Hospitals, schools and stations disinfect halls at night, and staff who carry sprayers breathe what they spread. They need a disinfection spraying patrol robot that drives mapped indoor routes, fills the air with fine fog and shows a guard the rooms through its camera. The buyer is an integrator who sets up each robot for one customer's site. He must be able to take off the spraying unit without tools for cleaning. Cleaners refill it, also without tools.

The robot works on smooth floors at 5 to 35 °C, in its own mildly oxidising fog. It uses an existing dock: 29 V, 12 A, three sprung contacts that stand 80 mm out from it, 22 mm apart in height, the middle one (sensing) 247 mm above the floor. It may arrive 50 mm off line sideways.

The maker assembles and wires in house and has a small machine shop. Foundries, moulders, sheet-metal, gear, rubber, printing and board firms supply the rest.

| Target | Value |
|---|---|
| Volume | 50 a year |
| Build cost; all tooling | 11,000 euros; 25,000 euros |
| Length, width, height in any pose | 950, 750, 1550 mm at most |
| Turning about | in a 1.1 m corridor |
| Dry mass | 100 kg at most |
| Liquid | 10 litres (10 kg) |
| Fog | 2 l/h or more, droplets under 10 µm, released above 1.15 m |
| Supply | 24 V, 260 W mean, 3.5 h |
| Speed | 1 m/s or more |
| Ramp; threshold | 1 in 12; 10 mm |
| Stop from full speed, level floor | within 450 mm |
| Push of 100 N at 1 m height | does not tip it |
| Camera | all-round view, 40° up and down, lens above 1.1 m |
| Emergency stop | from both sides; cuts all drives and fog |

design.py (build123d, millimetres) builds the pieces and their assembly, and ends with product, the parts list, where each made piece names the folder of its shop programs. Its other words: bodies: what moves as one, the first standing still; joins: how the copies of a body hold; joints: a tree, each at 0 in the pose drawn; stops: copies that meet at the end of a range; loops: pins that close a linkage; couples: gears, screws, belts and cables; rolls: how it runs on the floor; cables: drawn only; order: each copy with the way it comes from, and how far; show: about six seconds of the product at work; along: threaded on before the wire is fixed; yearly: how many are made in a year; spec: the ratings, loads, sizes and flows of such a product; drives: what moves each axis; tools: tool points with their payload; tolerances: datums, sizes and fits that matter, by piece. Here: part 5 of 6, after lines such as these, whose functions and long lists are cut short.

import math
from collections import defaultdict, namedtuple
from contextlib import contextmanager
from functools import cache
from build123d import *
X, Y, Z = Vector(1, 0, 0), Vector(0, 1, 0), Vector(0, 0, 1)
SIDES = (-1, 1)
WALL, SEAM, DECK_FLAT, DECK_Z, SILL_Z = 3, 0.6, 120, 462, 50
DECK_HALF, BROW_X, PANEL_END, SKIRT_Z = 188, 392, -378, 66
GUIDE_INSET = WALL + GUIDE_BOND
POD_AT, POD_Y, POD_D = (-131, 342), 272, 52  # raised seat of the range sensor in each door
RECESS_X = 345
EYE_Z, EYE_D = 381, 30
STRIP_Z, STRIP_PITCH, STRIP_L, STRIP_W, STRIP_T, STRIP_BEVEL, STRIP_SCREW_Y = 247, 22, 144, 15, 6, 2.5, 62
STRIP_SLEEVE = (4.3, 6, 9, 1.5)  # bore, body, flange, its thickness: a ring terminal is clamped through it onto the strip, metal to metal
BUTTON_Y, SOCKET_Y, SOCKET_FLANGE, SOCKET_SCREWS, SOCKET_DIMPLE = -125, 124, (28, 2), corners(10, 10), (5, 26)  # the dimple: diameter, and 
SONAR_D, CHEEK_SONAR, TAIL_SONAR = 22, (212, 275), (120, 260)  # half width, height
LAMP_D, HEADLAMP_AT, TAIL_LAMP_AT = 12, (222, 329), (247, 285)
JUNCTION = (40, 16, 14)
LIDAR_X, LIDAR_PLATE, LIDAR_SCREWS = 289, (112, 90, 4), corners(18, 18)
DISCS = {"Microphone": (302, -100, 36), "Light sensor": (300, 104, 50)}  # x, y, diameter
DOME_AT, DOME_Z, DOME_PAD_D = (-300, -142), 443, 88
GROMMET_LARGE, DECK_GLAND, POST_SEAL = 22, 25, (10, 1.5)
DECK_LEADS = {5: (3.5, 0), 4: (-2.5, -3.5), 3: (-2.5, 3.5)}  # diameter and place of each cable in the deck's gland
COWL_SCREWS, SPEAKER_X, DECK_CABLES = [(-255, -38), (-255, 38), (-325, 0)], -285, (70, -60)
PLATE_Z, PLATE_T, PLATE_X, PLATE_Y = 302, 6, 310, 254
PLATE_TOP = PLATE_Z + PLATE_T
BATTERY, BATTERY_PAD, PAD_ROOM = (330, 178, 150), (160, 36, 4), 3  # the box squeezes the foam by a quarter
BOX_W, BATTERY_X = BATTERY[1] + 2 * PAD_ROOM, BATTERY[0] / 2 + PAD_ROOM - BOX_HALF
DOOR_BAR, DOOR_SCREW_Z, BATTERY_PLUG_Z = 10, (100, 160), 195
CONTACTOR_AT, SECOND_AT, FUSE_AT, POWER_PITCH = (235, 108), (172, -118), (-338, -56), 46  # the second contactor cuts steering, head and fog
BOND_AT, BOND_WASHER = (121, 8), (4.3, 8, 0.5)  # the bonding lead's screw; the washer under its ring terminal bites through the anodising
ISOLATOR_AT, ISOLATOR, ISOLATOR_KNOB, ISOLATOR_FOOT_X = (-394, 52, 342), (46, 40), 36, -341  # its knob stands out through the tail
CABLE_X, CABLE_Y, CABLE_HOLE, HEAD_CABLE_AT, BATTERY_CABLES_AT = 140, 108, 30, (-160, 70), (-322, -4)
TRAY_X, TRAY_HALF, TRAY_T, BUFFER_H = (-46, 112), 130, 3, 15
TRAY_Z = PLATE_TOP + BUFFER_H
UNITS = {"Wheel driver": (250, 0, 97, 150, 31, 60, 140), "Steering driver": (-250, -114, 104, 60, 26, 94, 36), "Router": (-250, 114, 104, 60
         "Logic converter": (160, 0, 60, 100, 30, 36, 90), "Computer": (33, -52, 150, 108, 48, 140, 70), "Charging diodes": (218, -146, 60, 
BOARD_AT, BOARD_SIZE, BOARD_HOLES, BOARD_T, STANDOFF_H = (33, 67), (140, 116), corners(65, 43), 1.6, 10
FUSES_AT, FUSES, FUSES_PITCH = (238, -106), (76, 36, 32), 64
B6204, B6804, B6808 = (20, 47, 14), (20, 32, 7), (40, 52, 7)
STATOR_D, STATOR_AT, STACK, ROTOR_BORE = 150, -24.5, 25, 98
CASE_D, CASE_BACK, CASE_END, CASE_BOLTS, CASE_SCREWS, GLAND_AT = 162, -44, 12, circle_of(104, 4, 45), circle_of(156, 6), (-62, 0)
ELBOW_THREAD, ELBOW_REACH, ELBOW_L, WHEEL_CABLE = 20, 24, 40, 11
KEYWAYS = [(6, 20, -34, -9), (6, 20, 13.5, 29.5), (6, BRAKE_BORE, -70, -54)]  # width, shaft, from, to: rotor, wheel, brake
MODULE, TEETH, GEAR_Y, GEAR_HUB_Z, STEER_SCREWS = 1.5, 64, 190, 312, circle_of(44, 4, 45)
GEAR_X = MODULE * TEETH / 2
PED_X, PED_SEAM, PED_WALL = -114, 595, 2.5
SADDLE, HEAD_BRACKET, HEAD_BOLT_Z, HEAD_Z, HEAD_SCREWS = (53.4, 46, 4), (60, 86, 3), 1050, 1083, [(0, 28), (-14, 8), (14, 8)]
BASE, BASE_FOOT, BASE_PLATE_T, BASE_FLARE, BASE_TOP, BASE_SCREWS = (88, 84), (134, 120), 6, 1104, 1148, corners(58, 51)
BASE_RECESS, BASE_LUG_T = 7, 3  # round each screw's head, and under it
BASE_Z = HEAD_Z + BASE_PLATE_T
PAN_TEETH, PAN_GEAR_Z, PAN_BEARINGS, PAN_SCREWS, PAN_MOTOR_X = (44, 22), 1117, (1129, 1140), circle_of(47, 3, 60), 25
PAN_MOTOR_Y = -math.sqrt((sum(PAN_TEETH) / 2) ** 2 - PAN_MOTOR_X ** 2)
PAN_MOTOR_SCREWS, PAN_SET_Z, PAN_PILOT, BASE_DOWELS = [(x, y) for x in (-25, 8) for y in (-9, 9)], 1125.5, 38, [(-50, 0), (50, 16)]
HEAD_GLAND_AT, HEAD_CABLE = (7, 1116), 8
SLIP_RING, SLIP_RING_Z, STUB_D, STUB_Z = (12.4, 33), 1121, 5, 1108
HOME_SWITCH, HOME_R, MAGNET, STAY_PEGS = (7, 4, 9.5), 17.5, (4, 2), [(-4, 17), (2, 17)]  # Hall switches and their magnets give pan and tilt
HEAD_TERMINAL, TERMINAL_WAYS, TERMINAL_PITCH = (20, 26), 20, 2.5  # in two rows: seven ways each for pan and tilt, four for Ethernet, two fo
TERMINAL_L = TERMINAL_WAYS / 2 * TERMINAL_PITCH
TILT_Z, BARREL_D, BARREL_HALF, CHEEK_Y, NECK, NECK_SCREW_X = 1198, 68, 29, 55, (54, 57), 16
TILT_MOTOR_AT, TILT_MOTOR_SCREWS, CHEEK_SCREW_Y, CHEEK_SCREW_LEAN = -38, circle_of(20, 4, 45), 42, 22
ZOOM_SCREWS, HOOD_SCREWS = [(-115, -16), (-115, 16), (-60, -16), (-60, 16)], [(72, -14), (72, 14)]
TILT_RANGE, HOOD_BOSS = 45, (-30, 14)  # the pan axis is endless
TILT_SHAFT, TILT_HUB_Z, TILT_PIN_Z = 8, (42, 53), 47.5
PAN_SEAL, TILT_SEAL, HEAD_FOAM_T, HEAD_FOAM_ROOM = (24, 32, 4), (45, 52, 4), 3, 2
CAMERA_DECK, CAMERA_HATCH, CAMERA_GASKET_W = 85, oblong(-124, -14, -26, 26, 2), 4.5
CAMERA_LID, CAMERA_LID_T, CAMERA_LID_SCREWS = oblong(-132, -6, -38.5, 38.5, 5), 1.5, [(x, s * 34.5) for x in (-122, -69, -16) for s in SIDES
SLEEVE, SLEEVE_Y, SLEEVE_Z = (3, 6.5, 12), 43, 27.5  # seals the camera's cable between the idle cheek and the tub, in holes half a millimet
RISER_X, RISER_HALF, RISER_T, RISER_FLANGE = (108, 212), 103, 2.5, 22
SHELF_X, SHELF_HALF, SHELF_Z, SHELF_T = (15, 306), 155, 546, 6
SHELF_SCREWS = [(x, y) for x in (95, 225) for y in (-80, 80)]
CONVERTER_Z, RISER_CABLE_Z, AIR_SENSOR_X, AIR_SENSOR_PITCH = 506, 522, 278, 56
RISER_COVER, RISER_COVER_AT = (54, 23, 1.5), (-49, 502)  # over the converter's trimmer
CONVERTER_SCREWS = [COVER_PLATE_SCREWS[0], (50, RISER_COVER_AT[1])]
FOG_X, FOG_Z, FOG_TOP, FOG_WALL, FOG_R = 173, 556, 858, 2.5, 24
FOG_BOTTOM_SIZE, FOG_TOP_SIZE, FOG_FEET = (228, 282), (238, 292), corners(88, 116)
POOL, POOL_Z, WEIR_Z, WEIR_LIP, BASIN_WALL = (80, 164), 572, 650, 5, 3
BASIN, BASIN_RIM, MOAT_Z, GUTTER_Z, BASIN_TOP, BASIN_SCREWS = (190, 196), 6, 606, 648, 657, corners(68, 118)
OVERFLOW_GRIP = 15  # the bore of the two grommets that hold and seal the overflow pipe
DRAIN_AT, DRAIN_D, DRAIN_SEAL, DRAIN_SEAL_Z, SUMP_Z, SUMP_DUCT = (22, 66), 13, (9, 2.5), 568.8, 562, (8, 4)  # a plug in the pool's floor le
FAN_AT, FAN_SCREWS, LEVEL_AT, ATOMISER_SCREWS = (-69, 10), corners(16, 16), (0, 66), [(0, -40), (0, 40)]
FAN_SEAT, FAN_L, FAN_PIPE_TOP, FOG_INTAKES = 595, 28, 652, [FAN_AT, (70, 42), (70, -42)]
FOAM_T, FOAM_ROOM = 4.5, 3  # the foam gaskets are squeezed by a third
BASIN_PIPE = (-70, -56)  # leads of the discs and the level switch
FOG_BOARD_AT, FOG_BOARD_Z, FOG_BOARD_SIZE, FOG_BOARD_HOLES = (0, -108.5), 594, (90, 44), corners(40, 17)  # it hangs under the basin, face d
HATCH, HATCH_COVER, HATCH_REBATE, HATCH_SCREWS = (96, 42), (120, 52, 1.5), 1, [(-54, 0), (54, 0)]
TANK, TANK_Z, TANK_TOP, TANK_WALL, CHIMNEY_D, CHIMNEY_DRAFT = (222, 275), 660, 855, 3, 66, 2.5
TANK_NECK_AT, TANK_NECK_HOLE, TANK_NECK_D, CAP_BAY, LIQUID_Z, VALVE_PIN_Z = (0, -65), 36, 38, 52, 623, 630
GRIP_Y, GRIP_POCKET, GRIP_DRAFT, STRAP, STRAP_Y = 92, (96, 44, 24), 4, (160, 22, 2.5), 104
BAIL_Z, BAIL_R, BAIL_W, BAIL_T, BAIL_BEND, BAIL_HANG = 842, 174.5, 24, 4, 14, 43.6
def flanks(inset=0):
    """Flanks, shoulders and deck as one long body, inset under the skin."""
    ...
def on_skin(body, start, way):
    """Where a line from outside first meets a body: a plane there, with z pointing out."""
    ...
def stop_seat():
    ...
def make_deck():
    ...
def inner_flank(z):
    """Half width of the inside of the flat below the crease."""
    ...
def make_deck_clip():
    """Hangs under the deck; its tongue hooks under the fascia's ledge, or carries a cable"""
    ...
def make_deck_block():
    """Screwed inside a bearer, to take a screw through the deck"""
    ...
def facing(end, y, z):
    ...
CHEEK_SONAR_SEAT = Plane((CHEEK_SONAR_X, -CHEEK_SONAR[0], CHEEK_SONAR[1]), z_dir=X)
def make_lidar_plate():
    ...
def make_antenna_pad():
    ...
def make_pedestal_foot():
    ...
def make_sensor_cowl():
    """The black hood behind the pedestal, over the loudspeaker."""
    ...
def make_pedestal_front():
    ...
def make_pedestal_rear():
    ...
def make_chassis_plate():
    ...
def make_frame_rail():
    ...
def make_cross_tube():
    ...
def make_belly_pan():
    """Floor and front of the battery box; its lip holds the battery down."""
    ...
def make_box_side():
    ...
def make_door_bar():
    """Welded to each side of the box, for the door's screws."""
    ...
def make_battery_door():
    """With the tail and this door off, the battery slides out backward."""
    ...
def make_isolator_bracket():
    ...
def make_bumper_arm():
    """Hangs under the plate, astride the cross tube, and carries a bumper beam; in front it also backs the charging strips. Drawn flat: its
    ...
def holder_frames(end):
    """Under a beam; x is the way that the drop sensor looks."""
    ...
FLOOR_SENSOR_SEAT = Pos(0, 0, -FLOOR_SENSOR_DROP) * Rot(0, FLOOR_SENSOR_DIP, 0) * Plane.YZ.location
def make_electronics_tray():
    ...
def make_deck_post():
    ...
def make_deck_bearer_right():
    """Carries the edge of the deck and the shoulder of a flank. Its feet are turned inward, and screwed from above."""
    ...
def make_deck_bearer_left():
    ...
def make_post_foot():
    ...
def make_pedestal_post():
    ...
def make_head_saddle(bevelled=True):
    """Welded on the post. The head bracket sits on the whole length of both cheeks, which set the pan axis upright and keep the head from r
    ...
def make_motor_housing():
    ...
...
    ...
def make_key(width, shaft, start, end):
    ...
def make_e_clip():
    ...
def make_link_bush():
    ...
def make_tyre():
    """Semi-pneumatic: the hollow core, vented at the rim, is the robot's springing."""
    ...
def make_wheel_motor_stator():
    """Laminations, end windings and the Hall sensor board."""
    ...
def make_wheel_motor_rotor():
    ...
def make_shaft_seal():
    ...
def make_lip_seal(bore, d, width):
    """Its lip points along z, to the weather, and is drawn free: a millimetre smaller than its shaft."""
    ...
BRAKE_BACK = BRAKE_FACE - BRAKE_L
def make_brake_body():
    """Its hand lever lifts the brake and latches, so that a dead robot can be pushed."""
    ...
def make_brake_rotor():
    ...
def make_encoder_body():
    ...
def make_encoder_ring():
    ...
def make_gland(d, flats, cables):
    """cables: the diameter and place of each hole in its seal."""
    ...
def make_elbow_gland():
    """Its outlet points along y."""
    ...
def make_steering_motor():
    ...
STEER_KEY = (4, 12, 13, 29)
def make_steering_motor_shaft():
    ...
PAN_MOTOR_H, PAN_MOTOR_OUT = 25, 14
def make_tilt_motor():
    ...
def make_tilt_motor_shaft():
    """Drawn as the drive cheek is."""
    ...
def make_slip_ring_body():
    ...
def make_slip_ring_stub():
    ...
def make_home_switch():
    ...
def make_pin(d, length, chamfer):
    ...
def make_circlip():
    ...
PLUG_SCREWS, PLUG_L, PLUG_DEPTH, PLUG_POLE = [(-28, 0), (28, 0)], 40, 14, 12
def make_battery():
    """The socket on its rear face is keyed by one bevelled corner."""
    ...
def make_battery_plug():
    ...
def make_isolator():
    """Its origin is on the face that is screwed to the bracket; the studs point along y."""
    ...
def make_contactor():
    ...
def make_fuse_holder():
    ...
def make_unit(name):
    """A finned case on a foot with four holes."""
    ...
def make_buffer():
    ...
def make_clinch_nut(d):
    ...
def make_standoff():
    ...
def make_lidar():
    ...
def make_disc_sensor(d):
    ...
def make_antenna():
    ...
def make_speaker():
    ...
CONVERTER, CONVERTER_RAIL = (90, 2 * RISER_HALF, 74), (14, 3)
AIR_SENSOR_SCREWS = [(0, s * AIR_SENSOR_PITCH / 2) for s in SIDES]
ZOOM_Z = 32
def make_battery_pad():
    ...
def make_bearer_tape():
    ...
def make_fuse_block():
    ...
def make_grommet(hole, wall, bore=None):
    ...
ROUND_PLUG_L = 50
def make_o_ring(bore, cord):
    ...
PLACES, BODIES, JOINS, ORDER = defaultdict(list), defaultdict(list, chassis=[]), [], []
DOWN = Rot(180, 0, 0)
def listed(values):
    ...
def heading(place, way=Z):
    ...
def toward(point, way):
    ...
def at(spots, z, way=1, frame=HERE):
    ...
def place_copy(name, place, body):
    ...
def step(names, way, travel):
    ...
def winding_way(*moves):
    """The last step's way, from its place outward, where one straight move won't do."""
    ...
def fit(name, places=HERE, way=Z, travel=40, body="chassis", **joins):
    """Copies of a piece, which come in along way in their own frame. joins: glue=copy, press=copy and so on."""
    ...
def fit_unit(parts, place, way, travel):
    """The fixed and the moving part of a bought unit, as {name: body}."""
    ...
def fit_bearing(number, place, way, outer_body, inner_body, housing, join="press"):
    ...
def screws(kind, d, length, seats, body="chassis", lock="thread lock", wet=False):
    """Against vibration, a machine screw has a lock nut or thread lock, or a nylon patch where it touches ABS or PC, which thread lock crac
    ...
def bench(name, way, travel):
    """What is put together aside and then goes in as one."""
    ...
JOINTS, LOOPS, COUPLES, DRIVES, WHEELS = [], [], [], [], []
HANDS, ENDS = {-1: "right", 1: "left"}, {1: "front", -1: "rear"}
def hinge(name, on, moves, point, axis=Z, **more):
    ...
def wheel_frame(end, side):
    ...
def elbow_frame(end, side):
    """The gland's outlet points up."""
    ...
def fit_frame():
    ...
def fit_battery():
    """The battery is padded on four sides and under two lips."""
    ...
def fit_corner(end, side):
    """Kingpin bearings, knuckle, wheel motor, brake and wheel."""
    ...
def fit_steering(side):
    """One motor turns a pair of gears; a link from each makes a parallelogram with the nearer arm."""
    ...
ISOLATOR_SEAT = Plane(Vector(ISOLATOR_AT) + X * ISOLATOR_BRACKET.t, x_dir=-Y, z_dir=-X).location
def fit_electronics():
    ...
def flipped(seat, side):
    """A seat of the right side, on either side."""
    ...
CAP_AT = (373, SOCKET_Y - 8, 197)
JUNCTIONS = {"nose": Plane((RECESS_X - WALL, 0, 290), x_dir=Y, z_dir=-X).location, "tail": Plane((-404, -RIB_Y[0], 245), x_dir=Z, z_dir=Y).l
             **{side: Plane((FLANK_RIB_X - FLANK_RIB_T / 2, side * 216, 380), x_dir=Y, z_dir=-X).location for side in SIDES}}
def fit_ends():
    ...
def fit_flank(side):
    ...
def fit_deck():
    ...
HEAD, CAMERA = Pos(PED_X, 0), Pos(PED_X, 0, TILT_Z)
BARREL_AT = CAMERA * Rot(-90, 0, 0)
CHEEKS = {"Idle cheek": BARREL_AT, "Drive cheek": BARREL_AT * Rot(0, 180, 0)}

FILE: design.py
def fit_head():
    """The bearing housing and both faces of the neck are bedded in flange sealant, which the joins call glue."""
    mesh = math.degrees(math.atan2(PAN_MOTOR_Y, PAN_MOTOR_X))
    motor_at = HEAD * Pos(PAN_MOTOR_X, PAN_MOTOR_Y)
    pinion_at = motor_at * Rot(0, 0, mesh + 180 + (180 + mesh * PAN_TEETH[0]) / PAN_TEETH[1])
    drive, idle = CHEEKS["Drive cheek"], CHEEKS["Idle cheek"]
    with bench("head", Z, 60):
        base = fit("Pan base", HEAD)
        fit("Head gland", HEAD * toward((BASE[0] / 2, *HEAD_GLAND_AT), X), Z, 12)
        fit("Gland nut M16", HEAD * toward((BASE[0] / 2 - 2.5, *HEAD_GLAND_AT), -X))
        winding_way(X * -8, Z * -50)
        with bench("pan bearings", -Z, 70):
            housing = fit("Pan bearing housing", HEAD, glue=base)
            race = fit_bearing("6804", HEAD * Pos(0, 0, PAN_BEARINGS[1]), Z, "chassis", "neck", housing)
            fit("Pan seal", HEAD * Pos(0, 0, PAN_UPSTAND - PAN_SEAL[2]), Z, 10, press=housing)
        screws("Countersunk", 3, 8, at(PAN_SCREWS, BASE_TOP, 1, HEAD))
        with bench("neck", Z, 50):
            barrel_copy = fit("Tilt barrel", BARREL_AT, body="neck")
            tilt_motor = [place_copy("Tilt motor", BARREL_AT, "neck"), place_copy("Tilt motor shaft", drive, "camera")]
            step(tilt_motor, heading(BARREL_AT), 95)
            screws("Countersunk", 3, 8, at(TILT_MOTOR_SCREWS, -BARREL_END, -1, BARREL_AT), "neck")
            fit("Key 2x10", drive * Pos(key_floor(*TILT_KEY[:2]) - key_floor(*PINION_KEY[:2]), 0, TILT_KEY[2] - PINION_KEY[2]), X, 10, "camera")
            fit("Home switch", idle * Pos(-HOME_SWITCH[2] / 2, HOME_R, BARREL_END + HOME_SWITCH[0] / 2) * Rot(0, 90, 0), -X, 10, "neck", glue=barrel_copy)
            neck = fit("Neck", HEAD, -Z, 20, "neck", glue=barrel_copy)
            shaft = fit("Pan shaft", HEAD, -Z, 20, "neck", press=race, glue=neck)
            screws("Button", 4, 20, at(NECK_SCREWS, FLANGE_Z, -1, HEAD), "neck")
            JOINS.append([fit_unit({"Slip ring body": "neck", "Slip ring stub": "chassis"}, HEAD, -Z, 50)[0], shaft, "glue"])
            for name, frame in CHEEKS.items():
                with bench(name.lower(), heading(frame), 30):
                    cheek = fit(name, frame, body="camera")
                    if frame is drive:
                        fit("Tilt hub", frame, -Z, 30, "camera", glue=cheek)
                        screws("Set", 4, 16, frame * toward((0, -23, TILT_PIN_Z), -Y), "camera")
                    else:
                        fit("Home magnet", at(TILT_MAGNETS, 51.5, -1, frame), Z, 30, "camera", glue=cheek)
                    JOINS.append([fit_bearing("6808", frame * Pos(0, 0, JOURNAL), -Z, "camera", "neck", cheek, "glue"), barrel_copy, "glue"])
                    fit("Tilt seal", frame * Pos(0, 0, JOURNAL) * DOWN, Z, 10, "camera", press=cheek)
        # The lower bearing follows the shaft, pushed on both rings, so that an anvil can reach the upper one
        JOINS.append([shaft, fit_bearing("6804", HEAD * Pos(0, 0, PAN_BEARINGS[0]), -Z, "chassis", "neck", housing), "press"])
        fit("Shim ring", HEAD * Pos(0, 0, PAN_GEAR_TOP), -Z, 50, "neck")
        fit("Key 3x10", HEAD, body="neck")
        winding_way(X * 5, Z * -50)
        with bench("pan gear", -Z, 50):
            wheel = fit("Pan gear", HEAD, body="neck")
            fit("Home magnet", HEAD * Pos(0, HOME_R, PAN_GEAR_Z), -Z, 10, "neck", glue=wheel)
        fit("Circlip", HEAD * Pos(0, 0, PAN_CLIP[1] + 0.05) * Rot(0, 0, 90), -Z, 40, "neck", snap=shaft)
        with bench("pan drive", -Z, 50):
            plate = fit("Pan base plate", HEAD)
            fit("Pan base gasket", HEAD * Pos(0, 0, BASE_Z), Z, 10, glue=plate)
            fit("Dowel", at(BASE_DOWELS, BASE_Z - 5, 1, HEAD), Z, 10, press=plate)
            fit("Terminal block", HEAD * Pos(*HEAD_TERMINAL, BASE_Z), Z, 10, glue=plate)
            stay = fit("Slip ring stay", HEAD, Z, 10, glue=plate)
            fit("Home switch", HEAD * Pos(0, HOME_R, HOME_SWITCH_Z), Z, 10, glue=stay)
            pan_motor = [place_copy("Pan motor", motor_at * Pos(0, 0, BASE_Z), "chassis"), place_copy("Pan motor shaft", pinion_at * Pos(0, 0, BASE_Z), "pan pinion")]
            step(pan_motor, Z, 30)
            screws("Countersunk", 3, 10, at(PAN_MOTOR_SCREWS, HEAD_Z, -1, motor_at))
            fit("Key 2x10", pinion_at * Pos(0, 0, BASE_Z), X, 5, "pan pinion")
            pinion = fit("Pan pinion", pinion_at, Z, 15, "pan pinion")
            screws("Set", 3, 4, pinion_at * toward((-7, 0, PAN_SET_Z), -X), "pan pinion")
        screws("Cap", 3, 8, at(BASE_SCREWS, BASE_Z + BASE_LUG_T, 1, HEAD), wet=True)
        fit("Head bracket", HEAD, -Z, 20)
        screws("Cap", 4, 8, at(HEAD_SCREWS, HEAD_Z - HEAD_BRACKET[2], -1, HEAD))
    screws("Button", 6, 12, [HEAD * toward((s * HEAD_BRACKET[0] / 2, 0, HEAD_BOLT_Z + 2), X * s) for s in SIDES])
    fit("Cable sleeve", CAMERA * Pos(0, SLEEVE_Y, SLEEVE_Z), Z, 15, "camera", press="Idle cheek-1")
    with bench("camera", Z, 40):
        tub = fit("Camera body", CAMERA, body="camera")
        fit("Zoom block", CAMERA, Z, 60, "camera")
        winding_way(X * 17, Z * 70)
        screws("Cap", 3, 10, at(ZOOM_SCREWS, ZOOM_Z - 5, -1, CAMERA), "camera")
        fit("Infrared lamp", [CAMERA * toward((CAMERA_NOSE + 2.2, s * 22, 27), -X) for s in SIDES], Z, 20, "camera", glue=tub)
        fit("Camera window", CAMERA * Plane((CAMERA_NOSE, 0, 49), x_dir=Y, z_dir=X).location, -Z, 10, "camera", glue=tub)
        fit("Camera gasket", CAMERA * Pos(0, 0, CAMERA_DECK), Z, 20, "camera", glue=tub)
    screws("Cap", 3, 8, [CAMERA * seat.location for seat in CHEEK_SEATS], "camera", wet=True)
    lid_at = CAMERA * Pos(0, 0, CAMERA_DECK + HEAD_FOAM_ROOM)
    fit("Camera lid", lid_at, Z, 20, "camera")
    screws("Tapping", 2.9, 9.5, at(CAMERA_LID_SCREWS, CAMERA_LID_T, 1, lid_at), "camera")
    with bench("hood", X, 300):
        hood = fit("Camera hood", CAMERA, body="camera")
        fit("Camera back", CAMERA, -X, 300, "camera", glue=hood)
    screws("Tapping", 3.5, 13, [CAMERA * toward(hood_seat(*spot).origin - Z * 0.3, -Z) for spot in HOOD_SCREWS], "camera")
    hinge("pan", "chassis", "neck", (PED_X, 0, PAN_BEARINGS[0]))
    hinge("pan pinion", "chassis", "pan pinion", (motor_at * Pos(0, 0, PAN_GEAR_Z)).position)
    hinge("tilt", "neck", "camera", CAMERA.position, Y, range=[-TILT_RANGE, TILT_RANGE])
    COUPLES.append({"follows": "pan pinion", "drive": "pan", "ratio": -PAN_TEETH[0] / PAN_TEETH[1], "between": [pinion, wheel]})
    DRIVES.append({"joint": "pan", "by": pan_motor, "rated": 1.9, "peak": 3.8, "speed": 25})
    DRIVES.append({"joint": "tilt", "by": tilt_motor, "rated": 2, "peak": 4, "speed": 40})


FOGGER = Pos(FOG_X, 0)
FOG_BOARD = FOGGER * Pos(*FOG_BOARD_AT, FOG_BOARD_Z) * DOWN
BAIL_SWING, MAST_LIFT = 180 + 2 * BAIL_HANG, 200  # with the mast pulled out, the bail goes over the top to the other side


def rear_wall(y, z):
    return FOGGER * toward((fogger_plan(z)[0][0], y, z), (-1, 0, -math.tan(math.radians(FOG_LEAN))))


def fit_fogger():
    fit("Fogger converter", Pos(RISER_X[1] - RISER_T, 0, CONVERTER_Z), Z, 90)
    screws("Button", 4, 10, toward((RISER_X[1] + RISER_COVER[2], *CONVERTER_SCREWS[0]), X))
    screws("Button", 4, 8, toward((RISER_X[1], *CONVERTER_SCREWS[1]), X))
    with bench("shelf", Z, 40):
        fit("Shelf")
        fit("Air sensor", Pos(AIR_SENSOR_X, 0, SHELF_Z), -Z, 20)
        screws("Cap", 3, 10, at(AIR_SENSOR_SCREWS, SHELF_Z - 5, -1, Pos(AIR_SENSOR_X, 0)), lock="nylon patch")
    screws("Countersunk", 5, 12, at(SHELF_SCREWS, SHELF_TOP))
    with bench("fogger", Z, 40):
        housing = fit("Fogger housing", FOGGER)
        fit("Lug insert", at(FOG_FEET, SHELF_TOP, -1, FOGGER), Z, 10, press=housing)
        fit("Display", FOGGER * DISPLAY_SEAT.location, Z, 15, glue=housing)
        for name, inlet in FOG_INLETS.items():
            fit(f"{name} socket", rear_wall(*inlet), Z, 20)
            fit("Gland nut M16", rear_wall(*inlet) * Pos(0, 0, -FOG_WALL) * DOWN, Z, 16)
        fit("Gutter gasket", FOGGER * Pos(0, 0, LEDGE_Z), Z, 220, glue=housing)
        with bench("basin", Z, 340):  # fan, atomiser and level switch are plugged into their board here
            basin = fit("Fog basin", FOGGER)
            fan_at = FOGGER * Pos(*FAN_AT, FAN_SEAT)
            fit("Fan insert", at(FAN_SCREWS, 0, -1, fan_at), Z, 40, press=basin)
            fit("Fan", fan_at, -Z, 40)
            screws("Cap", 3, 35, at(FAN_SCREWS, -FAN_L, -1, fan_at), wet=True)
            fit("Level switch", FOGGER * Pos(*LEVEL_AT, WEIR_Z))
            winding_way(Z * -9, Y * -40, Z * 80)
            fit("Thin nut", FOGGER * Pos(*LEVEL_AT, WEIR_Z), Z, 10)
            fit("Atomiser", FOGGER * Pos(0, 0, POOL_Z), Z, 100)
            screws("Tapping", 2.9, 9.5, at(ATOMISER_SCREWS, POOL_Z + 3, 1, FOGGER))
            fit("Cable bung", FOGGER * Pos(*BASIN_PIPE, PIPE_TOP), Z, 25, press=basin)
            fit("Fogger board", FOG_BOARD, Z, 40)
            screws("Tapping", 2.9, 9.5, at(FOG_BOARD_HOLES, BOARD_T, 1, FOG_BOARD))
            fit("Basin gasket", FOGGER * Pos(0, 0, BASIN_TOP), Z, 10, glue=basin)
        screws("Tapping", 3.5, 13, at(BASIN_SCREWS, GUTTER_Z + BASIN_WALL + 2, 1, FOGGER))
        hatch = FOGGER * Pos(*FOG_BOARD_AT, FOG_Z + HATCH_REBATE) * DOWN  # the display and the two sockets are plugged in through it
        fit("Hatch cover", hatch, Z, 10)
        screws("Tapping", 2.9, 9.5, at(HATCH_SCREWS, HATCH_COVER[2], 1, hatch))
    for side in SIDES:
        fit("Thumb screw", at([foot for foot in FOG_FEET if side * foot[1] > 0], SHELF_Z, -1, FOGGER))
        winding_way(Z * -20, Y * (160 * side))
    for name, inlet in FOG_INLETS.items():
        fit(f"{name} plug", rear_wall(*inlet), Z, 12)
    with bench("drain plug", Z, 300):
        fit("Drain plug", FOGGER * Pos(*DRAIN_AT))
        fit("Drain seal", FOGGER * Pos(*DRAIN_AT, DRAIN_SEAL_Z), -Z, 8, press=basin)
    with bench("tank", Z, 260):
        tank, neck_at = fit("Tank", FOGGER, rests=basin), FOGGER * Pos(*TANK_NECK_AT, TANK_Z)
        fit("Tank strap", at([(0, s * STRAP_Y) for s in SIDES], TANK_TOP + STRAP[2] / 2, 1, FOGGER), Z, 10, weld=tank)
        fit("Tank neck", neck_at, -Z, 10, weld=tank)
        fit("Tank cap", neck_at, -Z, 20)
    pivots = [FOGGER * toward((0, s * BAIL_Y, BAIL_Z), Y * s) for s in SIDES]
    fit("Insert", pivots, Z, 10, press=housing)
    fit("Bail", FOGGER * Pos(0, 0, BAIL_Z) * Rot(0, BAIL_HANG, 0), X, 260, "bail")
    fit("Bail pivot", pivots, Z, 15)
    with bench("lid", Z, 50):
        lid = fit("Fogger lid", FOGGER, snap=housing)
        fit("Lid gasket", FOGGER * Pos(0, 0, FOG_TOP - FOAM_T), -Z, 40, glue=lid)
        seal = fit("Mast seal", FOGGER * Pos(0, 0, MAST_SEAL_Z), Z, 15)
    with bench("mast", Z, 50):
        mast = fit("Mast", FOGGER, body="mast")
        hub = fit("Outlet hub", FOGGER, Z, 30, "mast", glue=mast)
        fit("Outlet arm", [FOGGER * place for place in OUTLETS], X, 15, "mast", glue=hub)
    JOINTS.append({"name": "mast", "type": "slide", "on": "chassis", "moves": "mast", "at": [FOG_X, 0, MAST_Z], "axis": [0, 0, 1], "range": [0, MAST_LIFT], "comes_out": True, "holds_by": [seal, mast]})
    hinge("bail", "chassis", "bail", (FOG_X, 0, BAIL_Z), Y, range=[-BAIL_SWING, 0], holds_by="hand", after={"mast": MAST_LIFT})


fit_frame()
fit_battery()
for side in SIDES:
    for end in ENDS:
        fit_corner(end, side)
    fit_steering(side)
fit_electronics()
fit_deck()
fit_head()
fit_fogger()
for side in SIDES:  # the covers go on last, and come off for service with all else in place
    fit_flank(side)
fit_ends()

# Supply rails:
#   24 V standing: battery (100 A) - its plug - 80 A fuse - isolator - fuse block, 10 A - logic converter's terminals - control board (its own 4 A fuse: lamps, stop loop, contactor coils)
#   24 V switched: isolator - contactor - both wheel drivers (2 x 25 A each) - second contactor - fuse block: 20 A to the steering driver (2 x 10 A), 10 A to the fogger converter (7 A), 4 A to the control board's pan and tilt bridges
#   charging, 29 V 12 A: outer strips or socket - a diode each - fuse block, 15 A - standing rail; the diodes keep strips and socket dead; the middle strip tells the control board that the robot is docked
#   12 V, 8 A: logic converter - computer and router; the router passes it on through its 1 A fuse, with Ethernet, to zoom block and infrared lamps
#   5 V, 1 A: control board - range, floor, light and air sensors, head encoders and home switches; computer's USB - lidar, front camera, microphone; its amplifier - loudspeaker
#   48 V, 5 A: fogger converter - keyed M12 plug, two pins a pole - fogger board (4 A fuse) - atomiser (2.5 A) and fan (0.2 A); its 5 V feeds display and level switch
# Loads:
#   wheel motors, with their brakes and encoders: front and rear wheel driver, one hybrid cable to each gland (3 x 2.5 mm2, brake pair, nine signal cores); a brake that has lifted is held at a third of its power
#   steering motors and encoders: steering driver, one cable each; CAN runs beside the power from driver to driver
#   pan and tilt motors, with encoders and home switches: the control board's two bridges, through the hybrid cable in the post and the head's terminal block; tilt and camera go on through the slip ring
#   emergency stops: in series with both contactors' coils; with them open, all eight drives and the fogger are dead and the brakes close. The control board reads the loop and both mirror contacts, and a latch keeps the coils off until the operator resets it
#   wheel drivers' enable inputs: across the first contactor's coil, by a pair to the front driver and on to the rear one; they close the brakes while the rolling motors still feed the switched rail
#   power button: the battery's wake input, through its plug
#   lamps, range and floor sensors, stops and button: a junction block in each cover, where its trunk is unplugged; each trunk has its own socket on the control board
CABLES = []
BOARD_PLUGS = {"supply": (59, -28), "can": (60, -2), "coil": (60, 22), "head": (0, 38), "pan": (-34, 40), "tilt": (-61, 14), "fogger": (-61, -18),
               "tail": (-58.5, 52), "air": (-42.3, 52), "light": (-28.6, 52), "right": (-8.7, 52), "left": (17.5, 52), "nose": (42.4, 52)}
FOG_PLUGS = {"supply": (-32, 0), "atomiser": (-14, 13), "link": (-18, -14), "fan": (6, 14), "level": (17, 14), "display": (38, 0)}
RED = "red rubber"


def cable(d, *points, finish="black rubber", bend=6):
    """Straight from point to point, with bends of three diameters and more. A point that moves is (body, point)."""
    bodies = [p[0] if isinstance(p, tuple) and isinstance(p[0], str) else "chassis" for p in points]
    spots = [Vector(p[1] if isinstance(p, tuple) and isinstance(p[0], str) else p) for p in points]
    runs = [b - a for a, b in zip(spots, spots[1:])]
    ways = [run.normalized() for run in runs]
    turns = [0, *(math.tan(math.radians(a.get_angle(b)) / 2) for a, b in zip(ways, ways[1:])), 0]
    through = [[bodies[0], listed(spots[0]), listed(ways[0])]]
    for k in range(1, len(runs)):
        radius = min(bend * d, *((runs[j].length - 1) / (turns[j] + turns[j + 1]) for j in (k - 1, k)))
        through += [[bodies[k], listed(spots[k] + way * (s * radius * turns[k])), listed(way)] for s, way in ((-1, ways[k - 1]), (1, ways[k]))]
    CABLES.append({"d": d, "finish": finish, "through": through + [[bodies[-1], listed(spots[-1]), listed(ways[-1])]]})


def spot(frame, *point):
    return (frame * Pos(*point)).position


def rise(point, z):
    """A point, and the corner straight above or below it."""
    point = Vector(point)
    return [point, Vector(point.X, point.Y, z)]


def fall(point, z):
    return rise(point, z)[::-1]


def top_of(name, x=0, y=0, end=1):
    u, v, _, _, height, *_ = UNITS[name]
    return Vector(end * u + x, v + y, (TRAY_Z + TRAY_T if name == "Computer" else PLATE_TOP) + height)


def fuse_way(x, y):
    return Vector(FUSES_AT[0] + x, FUSES_AT[1] + y, PLATE_TOP + FUSES[2])


def plug(name, shift=0):
    return spot(Pos(*BOARD_AT, TRAY_Z + TRAY_T + STANDOFF_H + BOARD_T), BOARD_PLUGS[name][0] + shift, BOARD_PLUGS[name][1], 0)


def behind(seat, depth, room=14):
    """The back of a fitting, and a corner behind it."""
    return [spot(seat, 0, 0, -depth), spot(seat, 0, 0, -depth - room)]


def junction(name, along=0, room=14):
    """A socket of a cover's junction block, and a corner in front of it."""
    return [spot(JUNCTIONS[name], along, 0, JUNCTION[2] + out) for out in (-3, room)]


def battery_lead(y, top):
    """From the battery's plug up through the plate."""
    x, middle = BATTERY_CABLES_AT
    return [*((BATTERY_X - BATTERY[0] / 2 - out, y, BATTERY_PLUG_Z) for out in (-PLUG_DEPTH, PLUG_L + 12)), (x, middle + 0.6 * y, BATTERY_PLUG_Z), (x, middle + 0.6 * y, top)]


def wire_power():
    fuse, relay, second = (Pos(*where, PLATE_TOP) for where in (FUSE_AT, CONTACTOR_AT, SECOND_AT))
    stud = lambda s: spot(ISOLATOR_SEAT, 10 * s, ISOLATOR[0] / 2 + 8, 10 - ISOLATOR[1])
    diodes = lambda x, y: top_of("Charging diodes", x, y)
    cable(8, *battery_lead(-PLUG_POLE, 400), *fall(spot(fuse, 0, -9, 34), 400), finish=RED)
    cable(8, *rise(spot(fuse, 0, 9, 34), 402), *fall(stud(1), 402), finish=RED)
    cable(8, *rise(stud(-1), 402), (-200, 98, 424), (205, 98, 424), *fall(spot(relay, 0, -8, 60), 424), finish=RED)
    cable(8, *rise(spot(relay, 0, 8, 60), 400), *fall(top_of("Wheel driver", 20, 58), 400), finish=RED)
    cable(8, *battery_lead(PLUG_POLE, 385), *fall(top_of("Wheel driver", -12, 12, -1), 385))
    for y, finish in ((40, RED), (30, "black rubber")):
        cable(6, *rise(top_of("Wheel driver", -20, y), 416), *fall(top_of("Wheel driver", 30, y, -1), 404), finish=finish)
    cable(6, *rise(top_of("Wheel driver", 12, -56), 399), (205, -98, 399), *fall(spot(second, 0, 8, 60), 399), finish=RED)
    cable(6, *rise(spot(second, 0, -8, 60), 392), *fall(fuse_way(22, -16), 392), finish=RED)
    cable(3, *rise(plug("coil", -2), 377), *fall(spot(second, -9, 0, 52), 377))
    cable(7, *rise(fuse_way(6, -10), 420), (200, -100, 420), *fall(top_of("Steering driver", -10), 400))
    cable(6, *rise(spot(relay, -3, -8, 60), 390), *fall(fuse_way(-20, 4), 390), finish=RED)
    cable(4, *rise(fuse_way(-8, 10), 378), (204, -36, 378), *fall(top_of("Logic converter", 10, -20), 378), finish=RED)
    cable(4, *rise(top_of("Wheel driver", -38, -28), 356), *fall(top_of("Logic converter", 20, -12), 356))
    cable(4, *rise(fuse_way(6, 10), 408), (200, -20, 408), *fall(plug("head"), 408))
    cable(3, *rise(top_of("Logic converter", -22, 4), 390), (-60, 70, 390), *fall(top_of("Router", 36, -4), 386))
    cable(5, *rise(top_of("Logic converter", -18, -12), 400), *fall(top_of("Computer", 52, 20), 400))
    cable(5, *rise(top_of("Logic converter", -12, 20), 368), *fall(plug("supply"), 368))
    cable(3, *rise(plug("supply", -2), 358), *fall((*BOND_AT, PLATE_TOP + BOND_WASHER[2] + 4), 358), finish="green rubber")  # bonds the chassis to ground
    cable(4, *rise(plug("can"), 384), *fall(top_of("Wheel driver", -38, 12), 384))
    cable(4, *rise(plug("can", -1), 398), *fall(top_of("Computer", 36, 36), 398))
    cable(5, *rise(top_of("Computer", -50, 36), 398), (-60, 60, 398), *fall(top_of("Router", 25, -4), 392))
    cable(3, *rise(plug("coil"), 376), (205, 98, 376), *fall(spot(relay, -9, 0, 52), 376))
    cable(3, *rise(spot(relay, 9, 0, 52), 380), *fall(top_of("Wheel driver", 42, 52), 380))  # the enable pair
    cable(3, *rise(top_of("Wheel driver", -20, 4), 424), (PED_X, 35, 420), *fall(top_of("Wheel driver", 10, 20, -1), 416))
    screw_head = lambda k, y: (RECESS_X - STRIP_SLEEVE[3] - 4, y, STRIP_Z + k * STRIP_PITCH)
    for k, finish in ((-1, "black rubber"), (1, RED)):
        x = 319 + 4 * k
        cable(5, screw_head(k, -STRIP_SCREW_Y), (x, -STRIP_SCREW_Y, STRIP_Z + k * STRIP_PITCH), (x, -STRIP_SCREW_Y, 356), (270, -140, 356), *fall(diodes(14, 6 * k), 356), finish=finish)
    cable(6, (RECESS_X - 14, SOCKET_Y, STRIP_Z), (300, SOCKET_Y, STRIP_Z), (322, 160, 285), (322, 146, 366), (322, -110, 366), (262, -152, 366), *fall(diodes(2, -6), 366))
    cable(6, *rise(diodes(-12, -4), 372), *fall(fuse_way(-20, -6), 372), finish=RED)
    cable(4, *rise(diodes(-12, -10), 352), *fall(top_of("Wheel driver", -38, -60), 352))
    cable(2, screw_head(0, STRIP_SCREW_Y), (316, STRIP_SCREW_Y, STRIP_Z), *junction("nose", 14)[::-1])
    cable(3, (RECESS_X - 26, BUTTON_Y, STRIP_Z), (300, BUTTON_Y, STRIP_Z), (318, -146, 290), (318, -140, 330), (316, -30, 330), *junction("nose", -14)[::-1])
    cable(3, *junction("nose", 0, 30), (290, 0, 268), (-205, 0, 268), (-240, 0, 235), (-240, 0, BATTERY_PLUG_Z), (BATTERY_X - BATTERY[0] / 2 + PLUG_DEPTH, 0, BATTERY_PLUG_Z))
    cable(1.5, (RECESS_X + 1.2, SOCKET_Y, STRIP_Z - SOCKET_FLANGE[0] / 2), (RECESS_X + 6, SOCKET_Y, STRIP_Z - 23), *fall(CAP_AT, CAP_AT[2] + 16))  # the cap's cord, which carries no current


def wire_wheels():
    """Each wheel's cable hangs in a free loop between its gland and the plate."""
    for side in SIDES:
        for end in ENDS:
            knuckle, W, G = f"{ENDS[end]} {HANDS[side]} knuckle", wheel_frame(end, side), elbow_frame(end, side)
            in_gland = lambda *point: (knuckle, spot(G, *point))
            on_brake = lambda x, y, z: (knuckle, spot(W, -end * side * x, y, z))
            here = lambda x, y, z: (end * x, side * y, z)
            cable(WHEEL_CABLE, in_gland(0, 18, ELBOW_REACH), in_gland(0, 125, ELBOW_REACH), here(66, 138, 250), here(66, 120, 176), here(CABLE_X, CABLE_Y, 176), here(CABLE_X, CABLE_Y, 396), here(172, 48, 396),
                  *fall(top_of("Wheel driver", -end * 4, side * 48, end), 396))
            cable(5, in_gland(0, 0, CASE_BACK - STATOR_AT + 10), in_gland(0, 0, ELBOW_REACH), in_gland(0, 18, ELBOW_REACH))
            cable(3, on_brake(-42, 20.5, -63), on_brake(-48, 52, -66), in_gland(0, 60, ELBOW_REACH))
            cable(3, on_brake(0, 26, BRAKE_BACK - 7), on_brake(0, 46, BRAKE_BACK - 7), in_gland(0, 66, ELBOW_REACH))
        x, y, lane = 9.2 - CABLE_X, side * CABLE_Y, side * (BOX_W / 2 + 8)
        cable(7, *rise((GEAR_X, side * GEAR_Y, PLATE_Z - 171), 100), (0, lane, 100), (-40, lane, 100), (-40, lane, 264), (x, y, 264), (x, y, 368), *fall(top_of("Steering driver", 26, 12 * side), 368), bend=4)


def wire_shell():
    """The leads of a cover's lamps, stops, and range and floor sensors end at its junction block."""
    lamp_depth, sonar_depth = WALL + 14.3, 27
    for side, hand in HANDS.items():
        tape = flipped(on_skin(flanks(GUIDE_INSET + WALL + 2), (180, -300, 422), Y), side)
        seat = lambda end, where: flipped(facing(end, -where[0], where[1]), side)
        here = lambda x, y, z: (x, side * y, z)
        drop_sensor = lambda end: behind(holder_frames(end)[side > 0] * FLOOR_SENSOR_SEAT, 22, 10)
        flank = lambda k, room=14: junction(side, 7 * side * k, room)[::-1]
        cable(3, *behind(tape, 0, 20), *flank(0, 24))
        cable(3, *behind(flipped(stop_seat(), side), 30, 12), here(222, 176, 400), here(222, 209, 380), flank(-1)[1])
        cable(3, here(POD_AT[0], POD_Y - 24, POD_AT[1]), here(POD_AT[0], POD_Y - 42, POD_AT[1]), here(-90, 236, 368), here(200, 236, 368), *flank(1, 24))
        cable(3, here(34, inner_flank(SKIRT_Z) - 6, SKIRT_Z + 12), here(34, 245, 268), here(34, PLATE_Y + 4, 290), here(34, PLATE_Y + 3, 356), here(200, 242, 360), *flank(2, 20))
        cable(6, *flank(-2, 26)[::-1], here(235, 158, 386), here(120, 150, 400), *fall(plug(hand), 400))
        nose = lambda k, z: [here(322, 150, z), here(319, 50, z), here(319, 20 + 7 * k, 290), spot(JUNCTIONS["nose"], side * JUNCTION[0] / 2, 0, 4 + 3 * k)]
        cable(3, *behind(seat(1, HEADLAMP_AT), lamp_depth), *nose(1, 340))
        cable(3, *behind(flipped(CHEEK_SONAR_SEAT, side), sonar_depth, 14), here(326, 180, 335), *nose(2, 335))
        cable(3, *drop_sensor(1), here(292, 104, 167), here(292, 60, 167), here(310, 40, 210), here(332, 10, 262), here(332, 10, 282))
        cable(3, *behind(seat(-1, TAIL_LAMP_AT), lamp_depth, 20), here(-368, 150, 285), here(-370, 76, 282), (-380, -50, 262), *junction("tail", 14)[::-1])
        cable(3, *behind(seat(-1, TAIL_SONAR), sonar_depth, 16), (-372, -50, 245), *junction("tail", 3.5 * side)[::-1])
        cable(3, *drop_sensor(-1), here(-338, 142, 200), here(-370, 132, 215), here(-370, 60, 222), *junction("tail", -14)[::-1])
    cable(6, spot(JUNCTIONS["nose"], 0, -JUNCTION[1] / 2, JUNCTION[2] / 2), (326, 0, 330), (326, 0, 360), (200, 20, 412), (100, 50, 412), *fall(plug("nose"), 412))
    cable(5, spot(JUNCTIONS["tail"], JUNCTION[0] / 2, 0, JUNCTION[2] / 2), (-384, -76, 300), (-376, -76, 392), (-200, -60, 412), (-60, -50, 412), *fall(plug("tail"), 412))
    computer = lambda x, y, z: fall(top_of("Computer", x, y), z)
    cable(4, *rise((LIDAR_X, 0, DECK_Z + LIDAR_PLATE[2]), 432), *computer(52, 36, 432))
    cable(4, (facing(1, 0, EYE_Z).origin.X - 32, 0, EYE_Z), (335, 0, EYE_Z), (240, -48, 428), *computer(52, 4, 428))
    (x, y, _), (u, v, _) = DISCS.values()
    cable(3, *rise((x, y, DECK_Z - 22), 426), (200, -98, 430), *computer(52, -44, 430))
    cable(3, *rise((u, v, DECK_Z - 22), 426), (200, 140, 430), *fall(plug("light"), 430))
    cable(4, *rise((*DOME_AT, DOME_Z - 22), 390), *fall(top_of("Router", -28, -4), 390))
    cable(3, *rise((SPEAKER_X, 0, 456.5), 408), *computer(-50, -12, 408))


def wire_head():
    terminal, (x, y), (lane, high) = HEAD * Pos(*HEAD_TERMINAL, BASE_Z), HEAD_CABLE_AT, HEAD_GLAND_AT
    up = lambda body, *point: (body, spot(HEAD, *point))
    head = lambda *point: spot(HEAD, *point)
    cable(HEAD_CABLE, *rise(plug("pan"), 376), (x, y, 376), (x, y, 262), (PED_X, 0, 262), head(0, 0, 1064), head(0, 72, 1064), head(46, 72, 1030), head(93, 26, 1030), head(93, lane, 1066),
          head(93, lane, high), head(BASE[0] / 2 - 8, lane, high), bend=3)
    cable(4, *rise(top_of("Router", 10, -12), 362), (x - 2, y, 362), (x - 2, y, 330))  # Ethernet and 12 V join the hybrid cable
    cable(3, *rise(plug("tilt"), 356), *fall(plug("pan", 3), 356))
    cable(3, head(BASE[0] / 2 - 8, lane, high), head(25, lane, 1113), head(24, 22, 1112), spot(terminal, 4, 0, 12))
    cable(3, spot(terminal, -TERMINAL_L / 2, 3, 6), head(-26, 29, 1098), head(-26, PAN_MOTOR_Y + 12.2, BASE_Z + PAN_MOTOR_H / 2))
    cable(3, spot(terminal, 0, -7, 7), head(20, 0, 1096), head(0, 0, 1096), head(0, 0, STUB_Z))
    cable(1.2, spot(terminal, -10, -4, 12), head(10, HOME_R, 1110), head(HOME_SWITCH[0] / 2, HOME_R, 1110))
    neck = lambda x: [up("neck", x, 0, SLIP_RING_Z + SLIP_RING[1]), up("neck", x, 0, FLANGE_TOP + 5), up("neck", x, BARREL_CABLE_Y, FLANGE_TOP + 3)]
    cable(3, *neck(-1), up("neck", -1, BARREL_CABLE_Y, TILT_Z - 5), up("camera", 0, SLEEVE_Y, TILT_Z + 3), up("camera", 0, SLEEVE_Y, TILT_Z + 58), up("camera", -20, 10, TILT_Z + 58), up("camera", -45, 10, TILT_Z + 58))
    cable(2, *neck(1.6), up("neck", 1.6, BARREL_CABLE_Y, TILT_Z - 12), up("neck", 1.6, 20, TILT_Z - 4))
    cable(1.2, up("neck", 4, 20, TILT_Z - 10), up("neck", 4, 46, TILT_Z - 10), up("neck", 2, 46, TILT_Z - HOME_R + 2))
    for s in SIDES:
        cable(1.2, *(("camera", spot(CAMERA, x, s * 22.5, z)) for x, z in ((CAMERA_NOSE + 16.2, 27), (-105, 27), (-105, ZOOM_Z))))


def wire_fogger():
    board = lambda name: spot(FOG_BOARD, *FOG_PLUGS[name], BOARD_T)
    inside = lambda *point: spot(FOGGER, *point)
    inlet = lambda name, *reaches: [spot(rear_wall(*FOG_INLETS[name]), 0, 0, reach) for reach in reaches]
    gland = lambda d, *heights: [(DECK_CABLES[0] + DECK_LEADS[d][0], DECK_CABLES[1] + DECK_LEADS[d][1], z) for z in heights]
    y, back = DECK_CABLES[1], RISER_X[1] - RISER_T - CONVERTER[0]
    cable(5, *rise(fuse_way(-8, -4), 428), (104, -110, 428), *gland(5, 428, RISER_CABLE_Z - 4), (back, y, RISER_CABLE_Z - 4), bend=4)
    cable(5, (back, y, RISER_CABLE_Z + 4), (60, y, RISER_CABLE_Z + 4), (-14, -120, 530), *inlet("Supply", ROUND_PLUG_L + 24, ROUND_PLUG_L))
    cable(4, *rise(plug("fogger"), 436), *gland(4, 436, 506), (-8, -72, 535), *inlet("Link", ROUND_PLUG_L + 20, ROUND_PLUG_L), bend=4)
    cable(4, *inlet("Supply", -15, -28), inside(-58, -106, 574), *fall(board("supply"), 572))
    cable(3, *inlet("Link", -15, -28), inside(-80, -64, 572), inside(-62, -84, 570), inside(-40, -95, 568), *fall(board("link"), 568))
    cable(3, *rise(plug("air"), 441), *gland(3, 441, 502), (76, 90, 532), (100, 140, 534), (AIR_SENSOR_X, 140, 534), (AIR_SENSOR_X, 42, 534), bend=4)
    pipe = lambda c, z: [inside(-48, -96, z), inside(BASIN_PIPE[0] + c, BASIN_PIPE[1], 582), inside(BASIN_PIPE[0] + c, BASIN_PIPE[1], BASIN_TOP - 1)]
    cable(3, *rise(board("atomiser"), 571), *pipe(PIPE_LEADS[3], 574), inside(-28, -42, BASIN_TOP - 1), inside(-28, -42, 588), inside(-18.8, -28.3, 588), bend=3)
    cable(2, *rise(board("level"), 568), *pipe(PIPE_LEADS[2], 571), inside(-26, -30, BASIN_TOP), inside(-18, LEVEL_AT[1] - 20, BASIN_TOP), inside(-4, LEVEL_AT[1], BASIN_TOP - 2.5))
    cable(3, *rise(board("fan"), 564), inside(-52, -94, 564), inside(-56, -40, 578), inside(FAN_AT[0], -30, 578), inside(FAN_AT[0], FAN_AT[1] - 20, 578))
    cable(3, *rise(board("display"), 572), inside(60, -84, 572), inside(104, -48, 574), spot(FOGGER * DISPLAY_SEAT.location, -40, -23.5, -7.5))


wire_power()
wire_wheels()
wire_shell()
wire_head()
wire_fogger()


def copies(piece, places):
    return [place * piece for place in places]


if __name__ == "__main__":
    assembly = Compound(children=[
        *copies(make_chassis_plate(), PLACES["Chassis plate"]),  # Chassis plate
        *copies(make_grommet(30, 6), PLACES["Grommet 30x6"]),  # Grommet 30x6
        *copies(make_grommet(20, 6, OVERFLOW_GRIP), PLACES["Grommet 20x6"]),  # Grommet 20x6
        *copies(make_frame_rail(), PLACES["Frame rail"]),  # Frame rail
        *copies(make_cross_tube(), PLACES["Cross tube"]),  # Cross tube
        *copies(make_cap_screw(6, 16), PLACES["Cap screw M6x16"]),  # Cap screw M6x16
        *copies(make_nut(6, *LOCK_NUTS[6]), PLACES["Lock nut M6"]),  # Lock nut M6
        *copies(make_bumper_arm(), PLACES["Bumper arm"]),  # Bumper arm
        *copies(make_countersunk_screw(5, 16), PLACES["Countersunk screw M5x16, thread lock"]),  # Countersunk screw M5x16, thread lock
        *copies(make_deck_post(), PLACES["Deck post"]),  # Deck post
        *copies(make_cap_screw(6, 16), PLACES["Cap screw M6x16, thread lock"]),  # Cap screw M6x16, thread lock
        *copies(make_pedestal_post(), PLACES["Pedestal post"]),  # Pedestal post
        *copies(make_post_foot(), PLACES["Post foot"]),  # Post foot
        *copies(make_head_saddle(), PLACES["Head saddle"]),  # Head saddle
        *copies(make_clinch_nut(6), PLACES["Clinch nut M6"]),  # Clinch nut M6
        *copies(make_grommet(22, 4), PLACES["Grommet 22x4"]),  # Grommet 22x4
        *copies(make_cap_screw(8, 25), PLACES["Cap screw M8x25"]),  # Cap screw M8x25
        *copies(make_nut(8, *LOCK_NUTS[8]), PLACES["Lock nut M8"]),  # Lock nut M8
        *copies(make_belly_pan(), PLACES["Belly pan"]),  # Belly pan
        *copies(make_box_side(), PLACES["Box side"]),  # Box side
        *copies(make_door_bar(), PLACES["Door bar"]),  # Door bar
        *copies(make_battery_pad(), PLACES["Battery pad"]),  # Battery pad
        *copies(make_cap_screw(5, 8), PLACES["Cap screw M5x8, thread lock"]),  # Cap screw M5x8, thread lock
        *copies(make_battery(), PLACES["Battery"]),  # Battery
        *copies(make_battery_door(), PLACES["Battery door"]),  # Battery door
        *copies(make_cap_screw(5, 10), PLACES["Cap screw M5x10, thread lock"]),  # Cap screw M5x10, thread lock
        *copies(make_battery_plug(), PLACES["Battery plug"]),  # Battery plug
        *copies(make_cap_screw(4, 10), PLACES["Cap screw M4x10, nylon patch"]),  # Cap screw M4x10, nylon patch
        *copies(make_kingpin_housing(), PLACES["Kingpin housing"]),  # Kingpin housing
        *copies(make_outer_ring(B6204), PLACES["Bearing 6204 outer ring"]),  # Bearing 6204 outer ring
        *copies(make_inner_ring(B6204), PLACES["Bearing 6204 inner ring"]),  # Bearing 6204 inner ring
        *copies(make_kingpin_spacer(), PLACES["Kingpin spacer"]),  # Kingpin spacer
        *copies(make_cap_screw(5, 12), PLACES["Cap screw M5x12, thread lock"]),  # Cap screw M5x12, thread lock
        *copies(make_knuckle(), PLACES["Knuckle"]),  # Knuckle
        *copies(make_kingpin(), PLACES["Kingpin"]),  # Kingpin
        *copies(make_countersunk_screw(6, 16), PLACES["Countersunk screw M6x16, thread lock"]),  # Countersunk screw M6x16, thread lock
        *copies(make_motor_housing(), PLACES["Motor housing"]),  # Motor housing
        *copies(make_wheel_motor_stator(), PLACES["Wheel motor stator"]),  # Wheel motor stator
        *copies(make_elbow_gland(), PLACES["Elbow gland"]),  # Elbow gland
        *copies(make_axle(), PLACES["Axle"]),  # Axle
        *copies(make_key(*KEYWAYS[0]), PLACES["Key 6x25"]),  # Key 6x25
        *copies(make_rotor_carrier(), PLACES["Rotor carrier"]),  # Rotor carrier
        *copies(make_ring(20.1, 28, 1), PLACES["Shim ring"]),  # Shim ring
        *copies(make_wheel_motor_rotor(), PLACES["Wheel motor rotor"]),  # Wheel motor rotor
        *copies(make_motor_cover(), PLACES["Motor cover"]),  # Motor cover
        *copies(make_cap_screw(3, 10), PLACES["Cap screw M3x10, thread lock"]),  # Cap screw M3x10, thread lock
        *copies(make_key(*KEYWAYS[1]), PLACES["Key 6x16"]),  # Key 6x16
        *copies(make_shaft_seal(), PLACES["Shaft seal"]),  # Shaft seal
        *copies(make_wheel_hub(), PLACES["Wheel hub"]),  # Wheel hub
        *copies(make_nut(16, 24, 8), PLACES["Axle nut"]),  # Axle nut
        *copies(make_brake_body(), PLACES["Brake body"]),  # Brake body
        *copies(make_brake_rotor(), PLACES["Brake rotor"]),  # Brake rotor
        *copies(make_cap_screw(4, 25), PLACES["Cap screw M4x25, thread lock"]),  # Cap screw M4x25, thread lock
        *copies(make_encoder_body(), PLACES["Encoder body"]),  # Encoder body
        *copies(make_encoder_ring(), PLACES["Encoder ring"]),  # Encoder ring
        *copies(make_wheel_rim(), PLACES["Wheel rim"]),  # Wheel rim
        *copies(make_tyre(), PLACES["Tyre"]),  # Tyre
        *copies(make_button_screw(6, 10), PLACES["Button screw M6x10, thread lock"]),  # Button screw M6x10, thread lock
        *copies(make_wheel_cover(), PLACES["Wheel cover"]),  # Wheel cover
        *copies(make_button_screw(3, 6), PLACES["Button screw M3x6, thread lock"]),  # Button screw M3x6, thread lock
        *copies(make_hub_cap(), PLACES["Hub cap"]),  # Hub cap
        *copies(make_steering_arm(), PLACES["Steering arm"]),  # Steering arm
        *copies(make_ring(13, 24, 2.5), PLACES["Kingpin washer"]),  # Kingpin washer
        *copies(make_nut(12, *LOCK_NUTS[12]), PLACES["Lock nut M12"]),  # Lock nut M12
        *copies(make_steering_motor(), PLACES["Steering motor"]),  # Steering motor
        *copies(make_steering_motor_shaft(), PLACES["Steering motor shaft"]),  # Steering motor shaft
        *copies(make_key(*STEER_KEY), PLACES["Key 4x16"]),  # Key 4x16
        *copies(make_gear_bearing_housing(), PLACES["Gear bearing housing"]),  # Gear bearing housing
        *copies(make_cap_screw(5, 25), PLACES["Cap screw M5x25, thread lock"]),  # Cap screw M5x25, thread lock
        *copies(make_drive_gear(), PLACES["Drive gear"]),  # Drive gear
        *copies(make_set_screw(5, 5), PLACES["Set screw M5x5, thread lock"]),  # Set screw M5x5, thread lock
        *copies(make_idler_pin(), PLACES["Idler pin"]),  # Idler pin
        *copies(make_nut(10, *LOCK_NUTS[10]), PLACES["Lock nut M10"]),  # Lock nut M10
        *copies(make_idler_gear(), PLACES["Idler gear"]),  # Idler gear
        *copies(make_ring(12.02, 16, 20), PLACES["Idler bush"]),  # Idler bush
        *copies(make_e_clip(), PLACES["E-clip"]),  # E-clip
        *copies(make_steering_link(), PLACES["Steering link"]),  # Steering link
        *copies(make_link_bush(), PLACES["Link bush"]),  # Link bush
        *copies(make_shoulder_screw(8, 10, 6, 11, 13, 5.5), PLACES["Crank pin"]),  # Crank pin
        *copies(make_unit("Wheel driver"), PLACES["Wheel driver"]),  # Wheel driver
        *copies(make_unit("Steering driver"), PLACES["Steering driver"]),  # Steering driver
        *copies(make_unit("Router"), PLACES["Router"]),  # Router
        *copies(make_unit("Logic converter"), PLACES["Logic converter"]),  # Logic converter
        *copies(make_unit("Charging diodes"), PLACES["Charging diodes"]),  # Charging diodes
        *copies(make_fuse_block(), PLACES["Fuse block"]),  # Fuse block
        *copies(make_isolator_bracket(), PLACES["Isolator bracket"]),  # Isolator bracket
        *copies(make_isolator(), PLACES["Isolator"]),  # Isolator
        *copies(make_button_screw(4, 8), PLACES["Button screw M4x8, thread lock"]),  # Button screw M4x8, thread lock
        *copies(make_cap_screw(4, 8), PLACES["Cap screw M4x8, thread lock"]),  # Cap screw M4x8, thread lock
        *copies(make_contactor(), PLACES["Contactor"]),  # Contactor
        *copies(make_fuse_holder(), PLACES["Main fuse"]),  # Main fuse
        *copies(make_ring(*BOND_WASHER), PLACES["Toothed washer"]),  # Toothed washer
        *copies(make_cap_screw(4, 8), PLACES["Cap screw M4x8, dry"]),  # Cap screw M4x8, dry
        *copies(make_buffer(), PLACES["Buffer"]),  # Buffer
        *copies(make_electronics_tray(), PLACES["Electronics tray"]),  # Electronics tray
        *copies(make_clinch_nut(4), PLACES["Clinch nut M4"]),  # Clinch nut M4
        *copies(make_unit("Computer"), PLACES["Computer"]),  # Computer
        *copies(make_cap_screw(4, 6), PLACES["Cap screw M4x6, thread lock"]),  # Cap screw M4x6, thread lock
        *copies(make_cap_screw(4, 10), PLACES["Cap screw M4x10, thread lock"]),  # Cap screw M4x10, thread lock
        *copies(make_standoff(), PLACES["Standoff"]),  # Standoff
        *copies(make_control_board(), PLACES["Control board"]),  # Control board
        *copies(make_deck_bearer_right(), PLACES["Deck bearer right"]),  # Deck bearer right
        *copies(make_bearer_tape(), PLACES["Bearer tape"]),  # Bearer tape
        *copies(make_deck_block(), PLACES["Deck block"]),  # Deck block
        *copies(make_tapping_screw(3.5, 16), PLACES["Tapping screw 3.5x16"]),  # Tapping screw 3.5x16
        *copies(make_deck_bearer_left(), PLACES["Deck bearer left"]),  # Deck bearer left
        *copies(make_cap_screw(5, 14), PLACES["Cap screw M5x14, thread lock"]),  # Cap screw M5x14, thread lock
        *copies(make_deck(), PLACES["Deck"]),  # Deck
        *copies(make_gland(DECK_GLAND, 29, DECK_LEADS.items()), PLACES["Deck gland"]),  # Deck gland
        *copies(make_nut(25, GLAND_NUTS[25], 3), PLACES["Gland nut M25"]),  # Gland nut M25
        *copies(make_grommet(20, 3, OVERFLOW_GRIP), PLACES["Grommet 20x3"]),  # Grommet 20x3
        *copies(make_deck_clip(), PLACES["Deck clip"]),  # Deck clip
        *copies(make_tapping_screw(3.5, 13), PLACES["Tapping screw 3.5x13"]),  # Tapping screw 3.5x13
        *copies(make_pedestal_foot(), PLACES["Pedestal foot"]),  # Pedestal foot
        *copies(make_sensor_cowl(), PLACES["Sensor cowl"]),  # Sensor cowl
        *copies(make_speaker(), PLACES["Loudspeaker"]),  # Loudspeaker
        *copies(make_antenna_pad(), PLACES["Antenna pad"]),  # Antenna pad
        *copies(make_antenna(), PLACES["Antenna"]),  # Antenna
        *copies(make_lidar_plate(), PLACES["Lidar plate"]),  # Lidar plate
        *copies(make_lidar(), PLACES["Lidar"]),  # Lidar
        *copies(make_cap_screw(3, 12), PLACES["Cap screw M3x12, nylon patch"]),  # Cap screw M3x12, nylon patch
        *copies(make_disc_sensor(DISCS["Microphone"][2]), PLACES["Microphone"]),  # Microphone
        *copies(make_nut(16, 19, 3), PLACES["Panel nut"]),  # Panel nut
        *copies(make_disc_sensor(DISCS["Light sensor"][2]), PLACES["Light sensor"]),  # Light sensor
        *copies(make_o_ring(*POST_SEAL), PLACES["Post seal"]),  # Post seal
        *copies(make_overflow_pipe(), PLACES["Overflow pipe"]),  # Overflow pipe
        *copies(make_riser(), PLACES["Riser"]),  # Riser
        *copies(make_clinch_nut(5), PLACES["Clinch nut M5"]),  # Clinch nut M5
        *copies(make_grommet(22, 2.5), PLACES["Grommet 22x2.5"]),  # Grommet 22x2.5
        *copies(make_riser_cover(), PLACES["Riser cover"]),  # Riser cover
        *copies(make_button_screw(4, 6), PLACES["Button screw M4x6, thread lock"]),  # Button screw M4x6, thread lock
        *copies(make_button_screw(6, 16), PLACES["Button screw M6x16, thread lock"]),  # Button screw M6x16, thread lock
        *copies(make_pedestal_rear(), PLACES["Pedestal rear"]),  # Pedestal rear
        *copies(make_pedestal_front(), PLACES["Pedestal front"]),  # Pedestal front
        *copies(make_pan_base(), PLACES["Pan base"]),  # Pan base
        *copies(make_gland(16, 19, [(HEAD_CABLE, (0, 0))]), PLACES["Head gland"]),  # Head gland
        *copies(make_nut(16, GLAND_NUTS[16], 3), PLACES["Gland nut M16"]),  # Gland nut M16
        *copies(make_pan_bearing_housing(), PLACES["Pan bearing housing"]),  # Pan bearing housing
        *copies(make_lip_seal(*PAN_SEAL), PLACES["Pan seal"]),  # Pan seal
        *copies(make_outer_ring(B6804), PLACES["Bearing 6804 outer ring"]),  # Bearing 6804 outer ring
        *copies(make_inner_ring(B6804), PLACES["Bearing 6804 inner ring"]),  # Bearing 6804 inner ring
        *copies(make_countersunk_screw(3, 8), PLACES["Countersunk screw M3x8, thread lock"]),  # Countersunk screw M3x8, thread lock
        *copies(make_tilt_barrel(), PLACES["Tilt barrel"]),  # Tilt barrel

        *copies(make_tilt_motor(), PLACES["Tilt motor"]),  # Tilt motor
        *copies(make_tilt_motor_shaft(), PLACES["Tilt motor shaft"]),  # Tilt motor shaft
        *copies(make_key(*PINION_KEY), PLACES["Key 2x10"]),  # Key 2x10
        *copies(make_home_switch(), PLACES["Home switch"]),  # Home switch
        *copies(make_neck(), PLACES["Neck"]),  # Neck
        *copies(make_pan_shaft(), PLACES["Pan shaft"]),  # Pan shaft
        *copies(make_button_screw(4, 20), PLACES["Button screw M4x20, thread lock"]),  # Button screw M4x20, thread lock
        *copies(make_slip_ring_body(), PLACES["Slip ring body"]),  # Slip ring body
        *copies(make_slip_ring_stub(), PLACES["Slip ring stub"]),  # Slip ring stub
        *copies(make_idle_cheek(), PLACES["Idle cheek"]),  # Idle cheek
        *copies(make_lip_seal(*TILT_SEAL), PLACES["Tilt seal"]),  # Tilt seal
        *copies(make_ring(*SLEEVE), PLACES["Cable sleeve"]),  # Cable sleeve
        *copies(make_pin(*MAGNET, 0.15), PLACES["Home magnet"]),  # Home magnet
        *copies(make_outer_ring(B6808), PLACES["Bearing 6808 outer ring"]),  # Bearing 6808 outer ring
        *copies(make_inner_ring(B6808), PLACES["Bearing 6808 inner ring"]),  # Bearing 6808 inner ring
        *copies(make_drive_cheek(), PLACES["Drive cheek"]),  # Drive cheek
        *copies(make_tilt_hub(), PLACES["Tilt hub"]),  # Tilt hub
        *copies(make_set_screw(4, 16), PLACES["Set screw M4x16, thread lock"]),  # Set screw M4x16, thread lock
        *copies(make_key(*PAN_KEY), PLACES["Key 3x10"]),  # Key 3x10
        *copies(make_pan_gear(), PLACES["Pan gear"]),  # Pan gear
        *copies(make_circlip(), PLACES["Circlip"]),  # Circlip
        *copies(make_pan_base_plate(), PLACES["Pan base plate"]),  # Pan base plate
        *copies(make_pan_base_gasket(), PLACES["Pan base gasket"]),  # Pan base gasket
        *copies(make_pin(3, 10, 0.3), PLACES["Dowel"]),  # Dowel
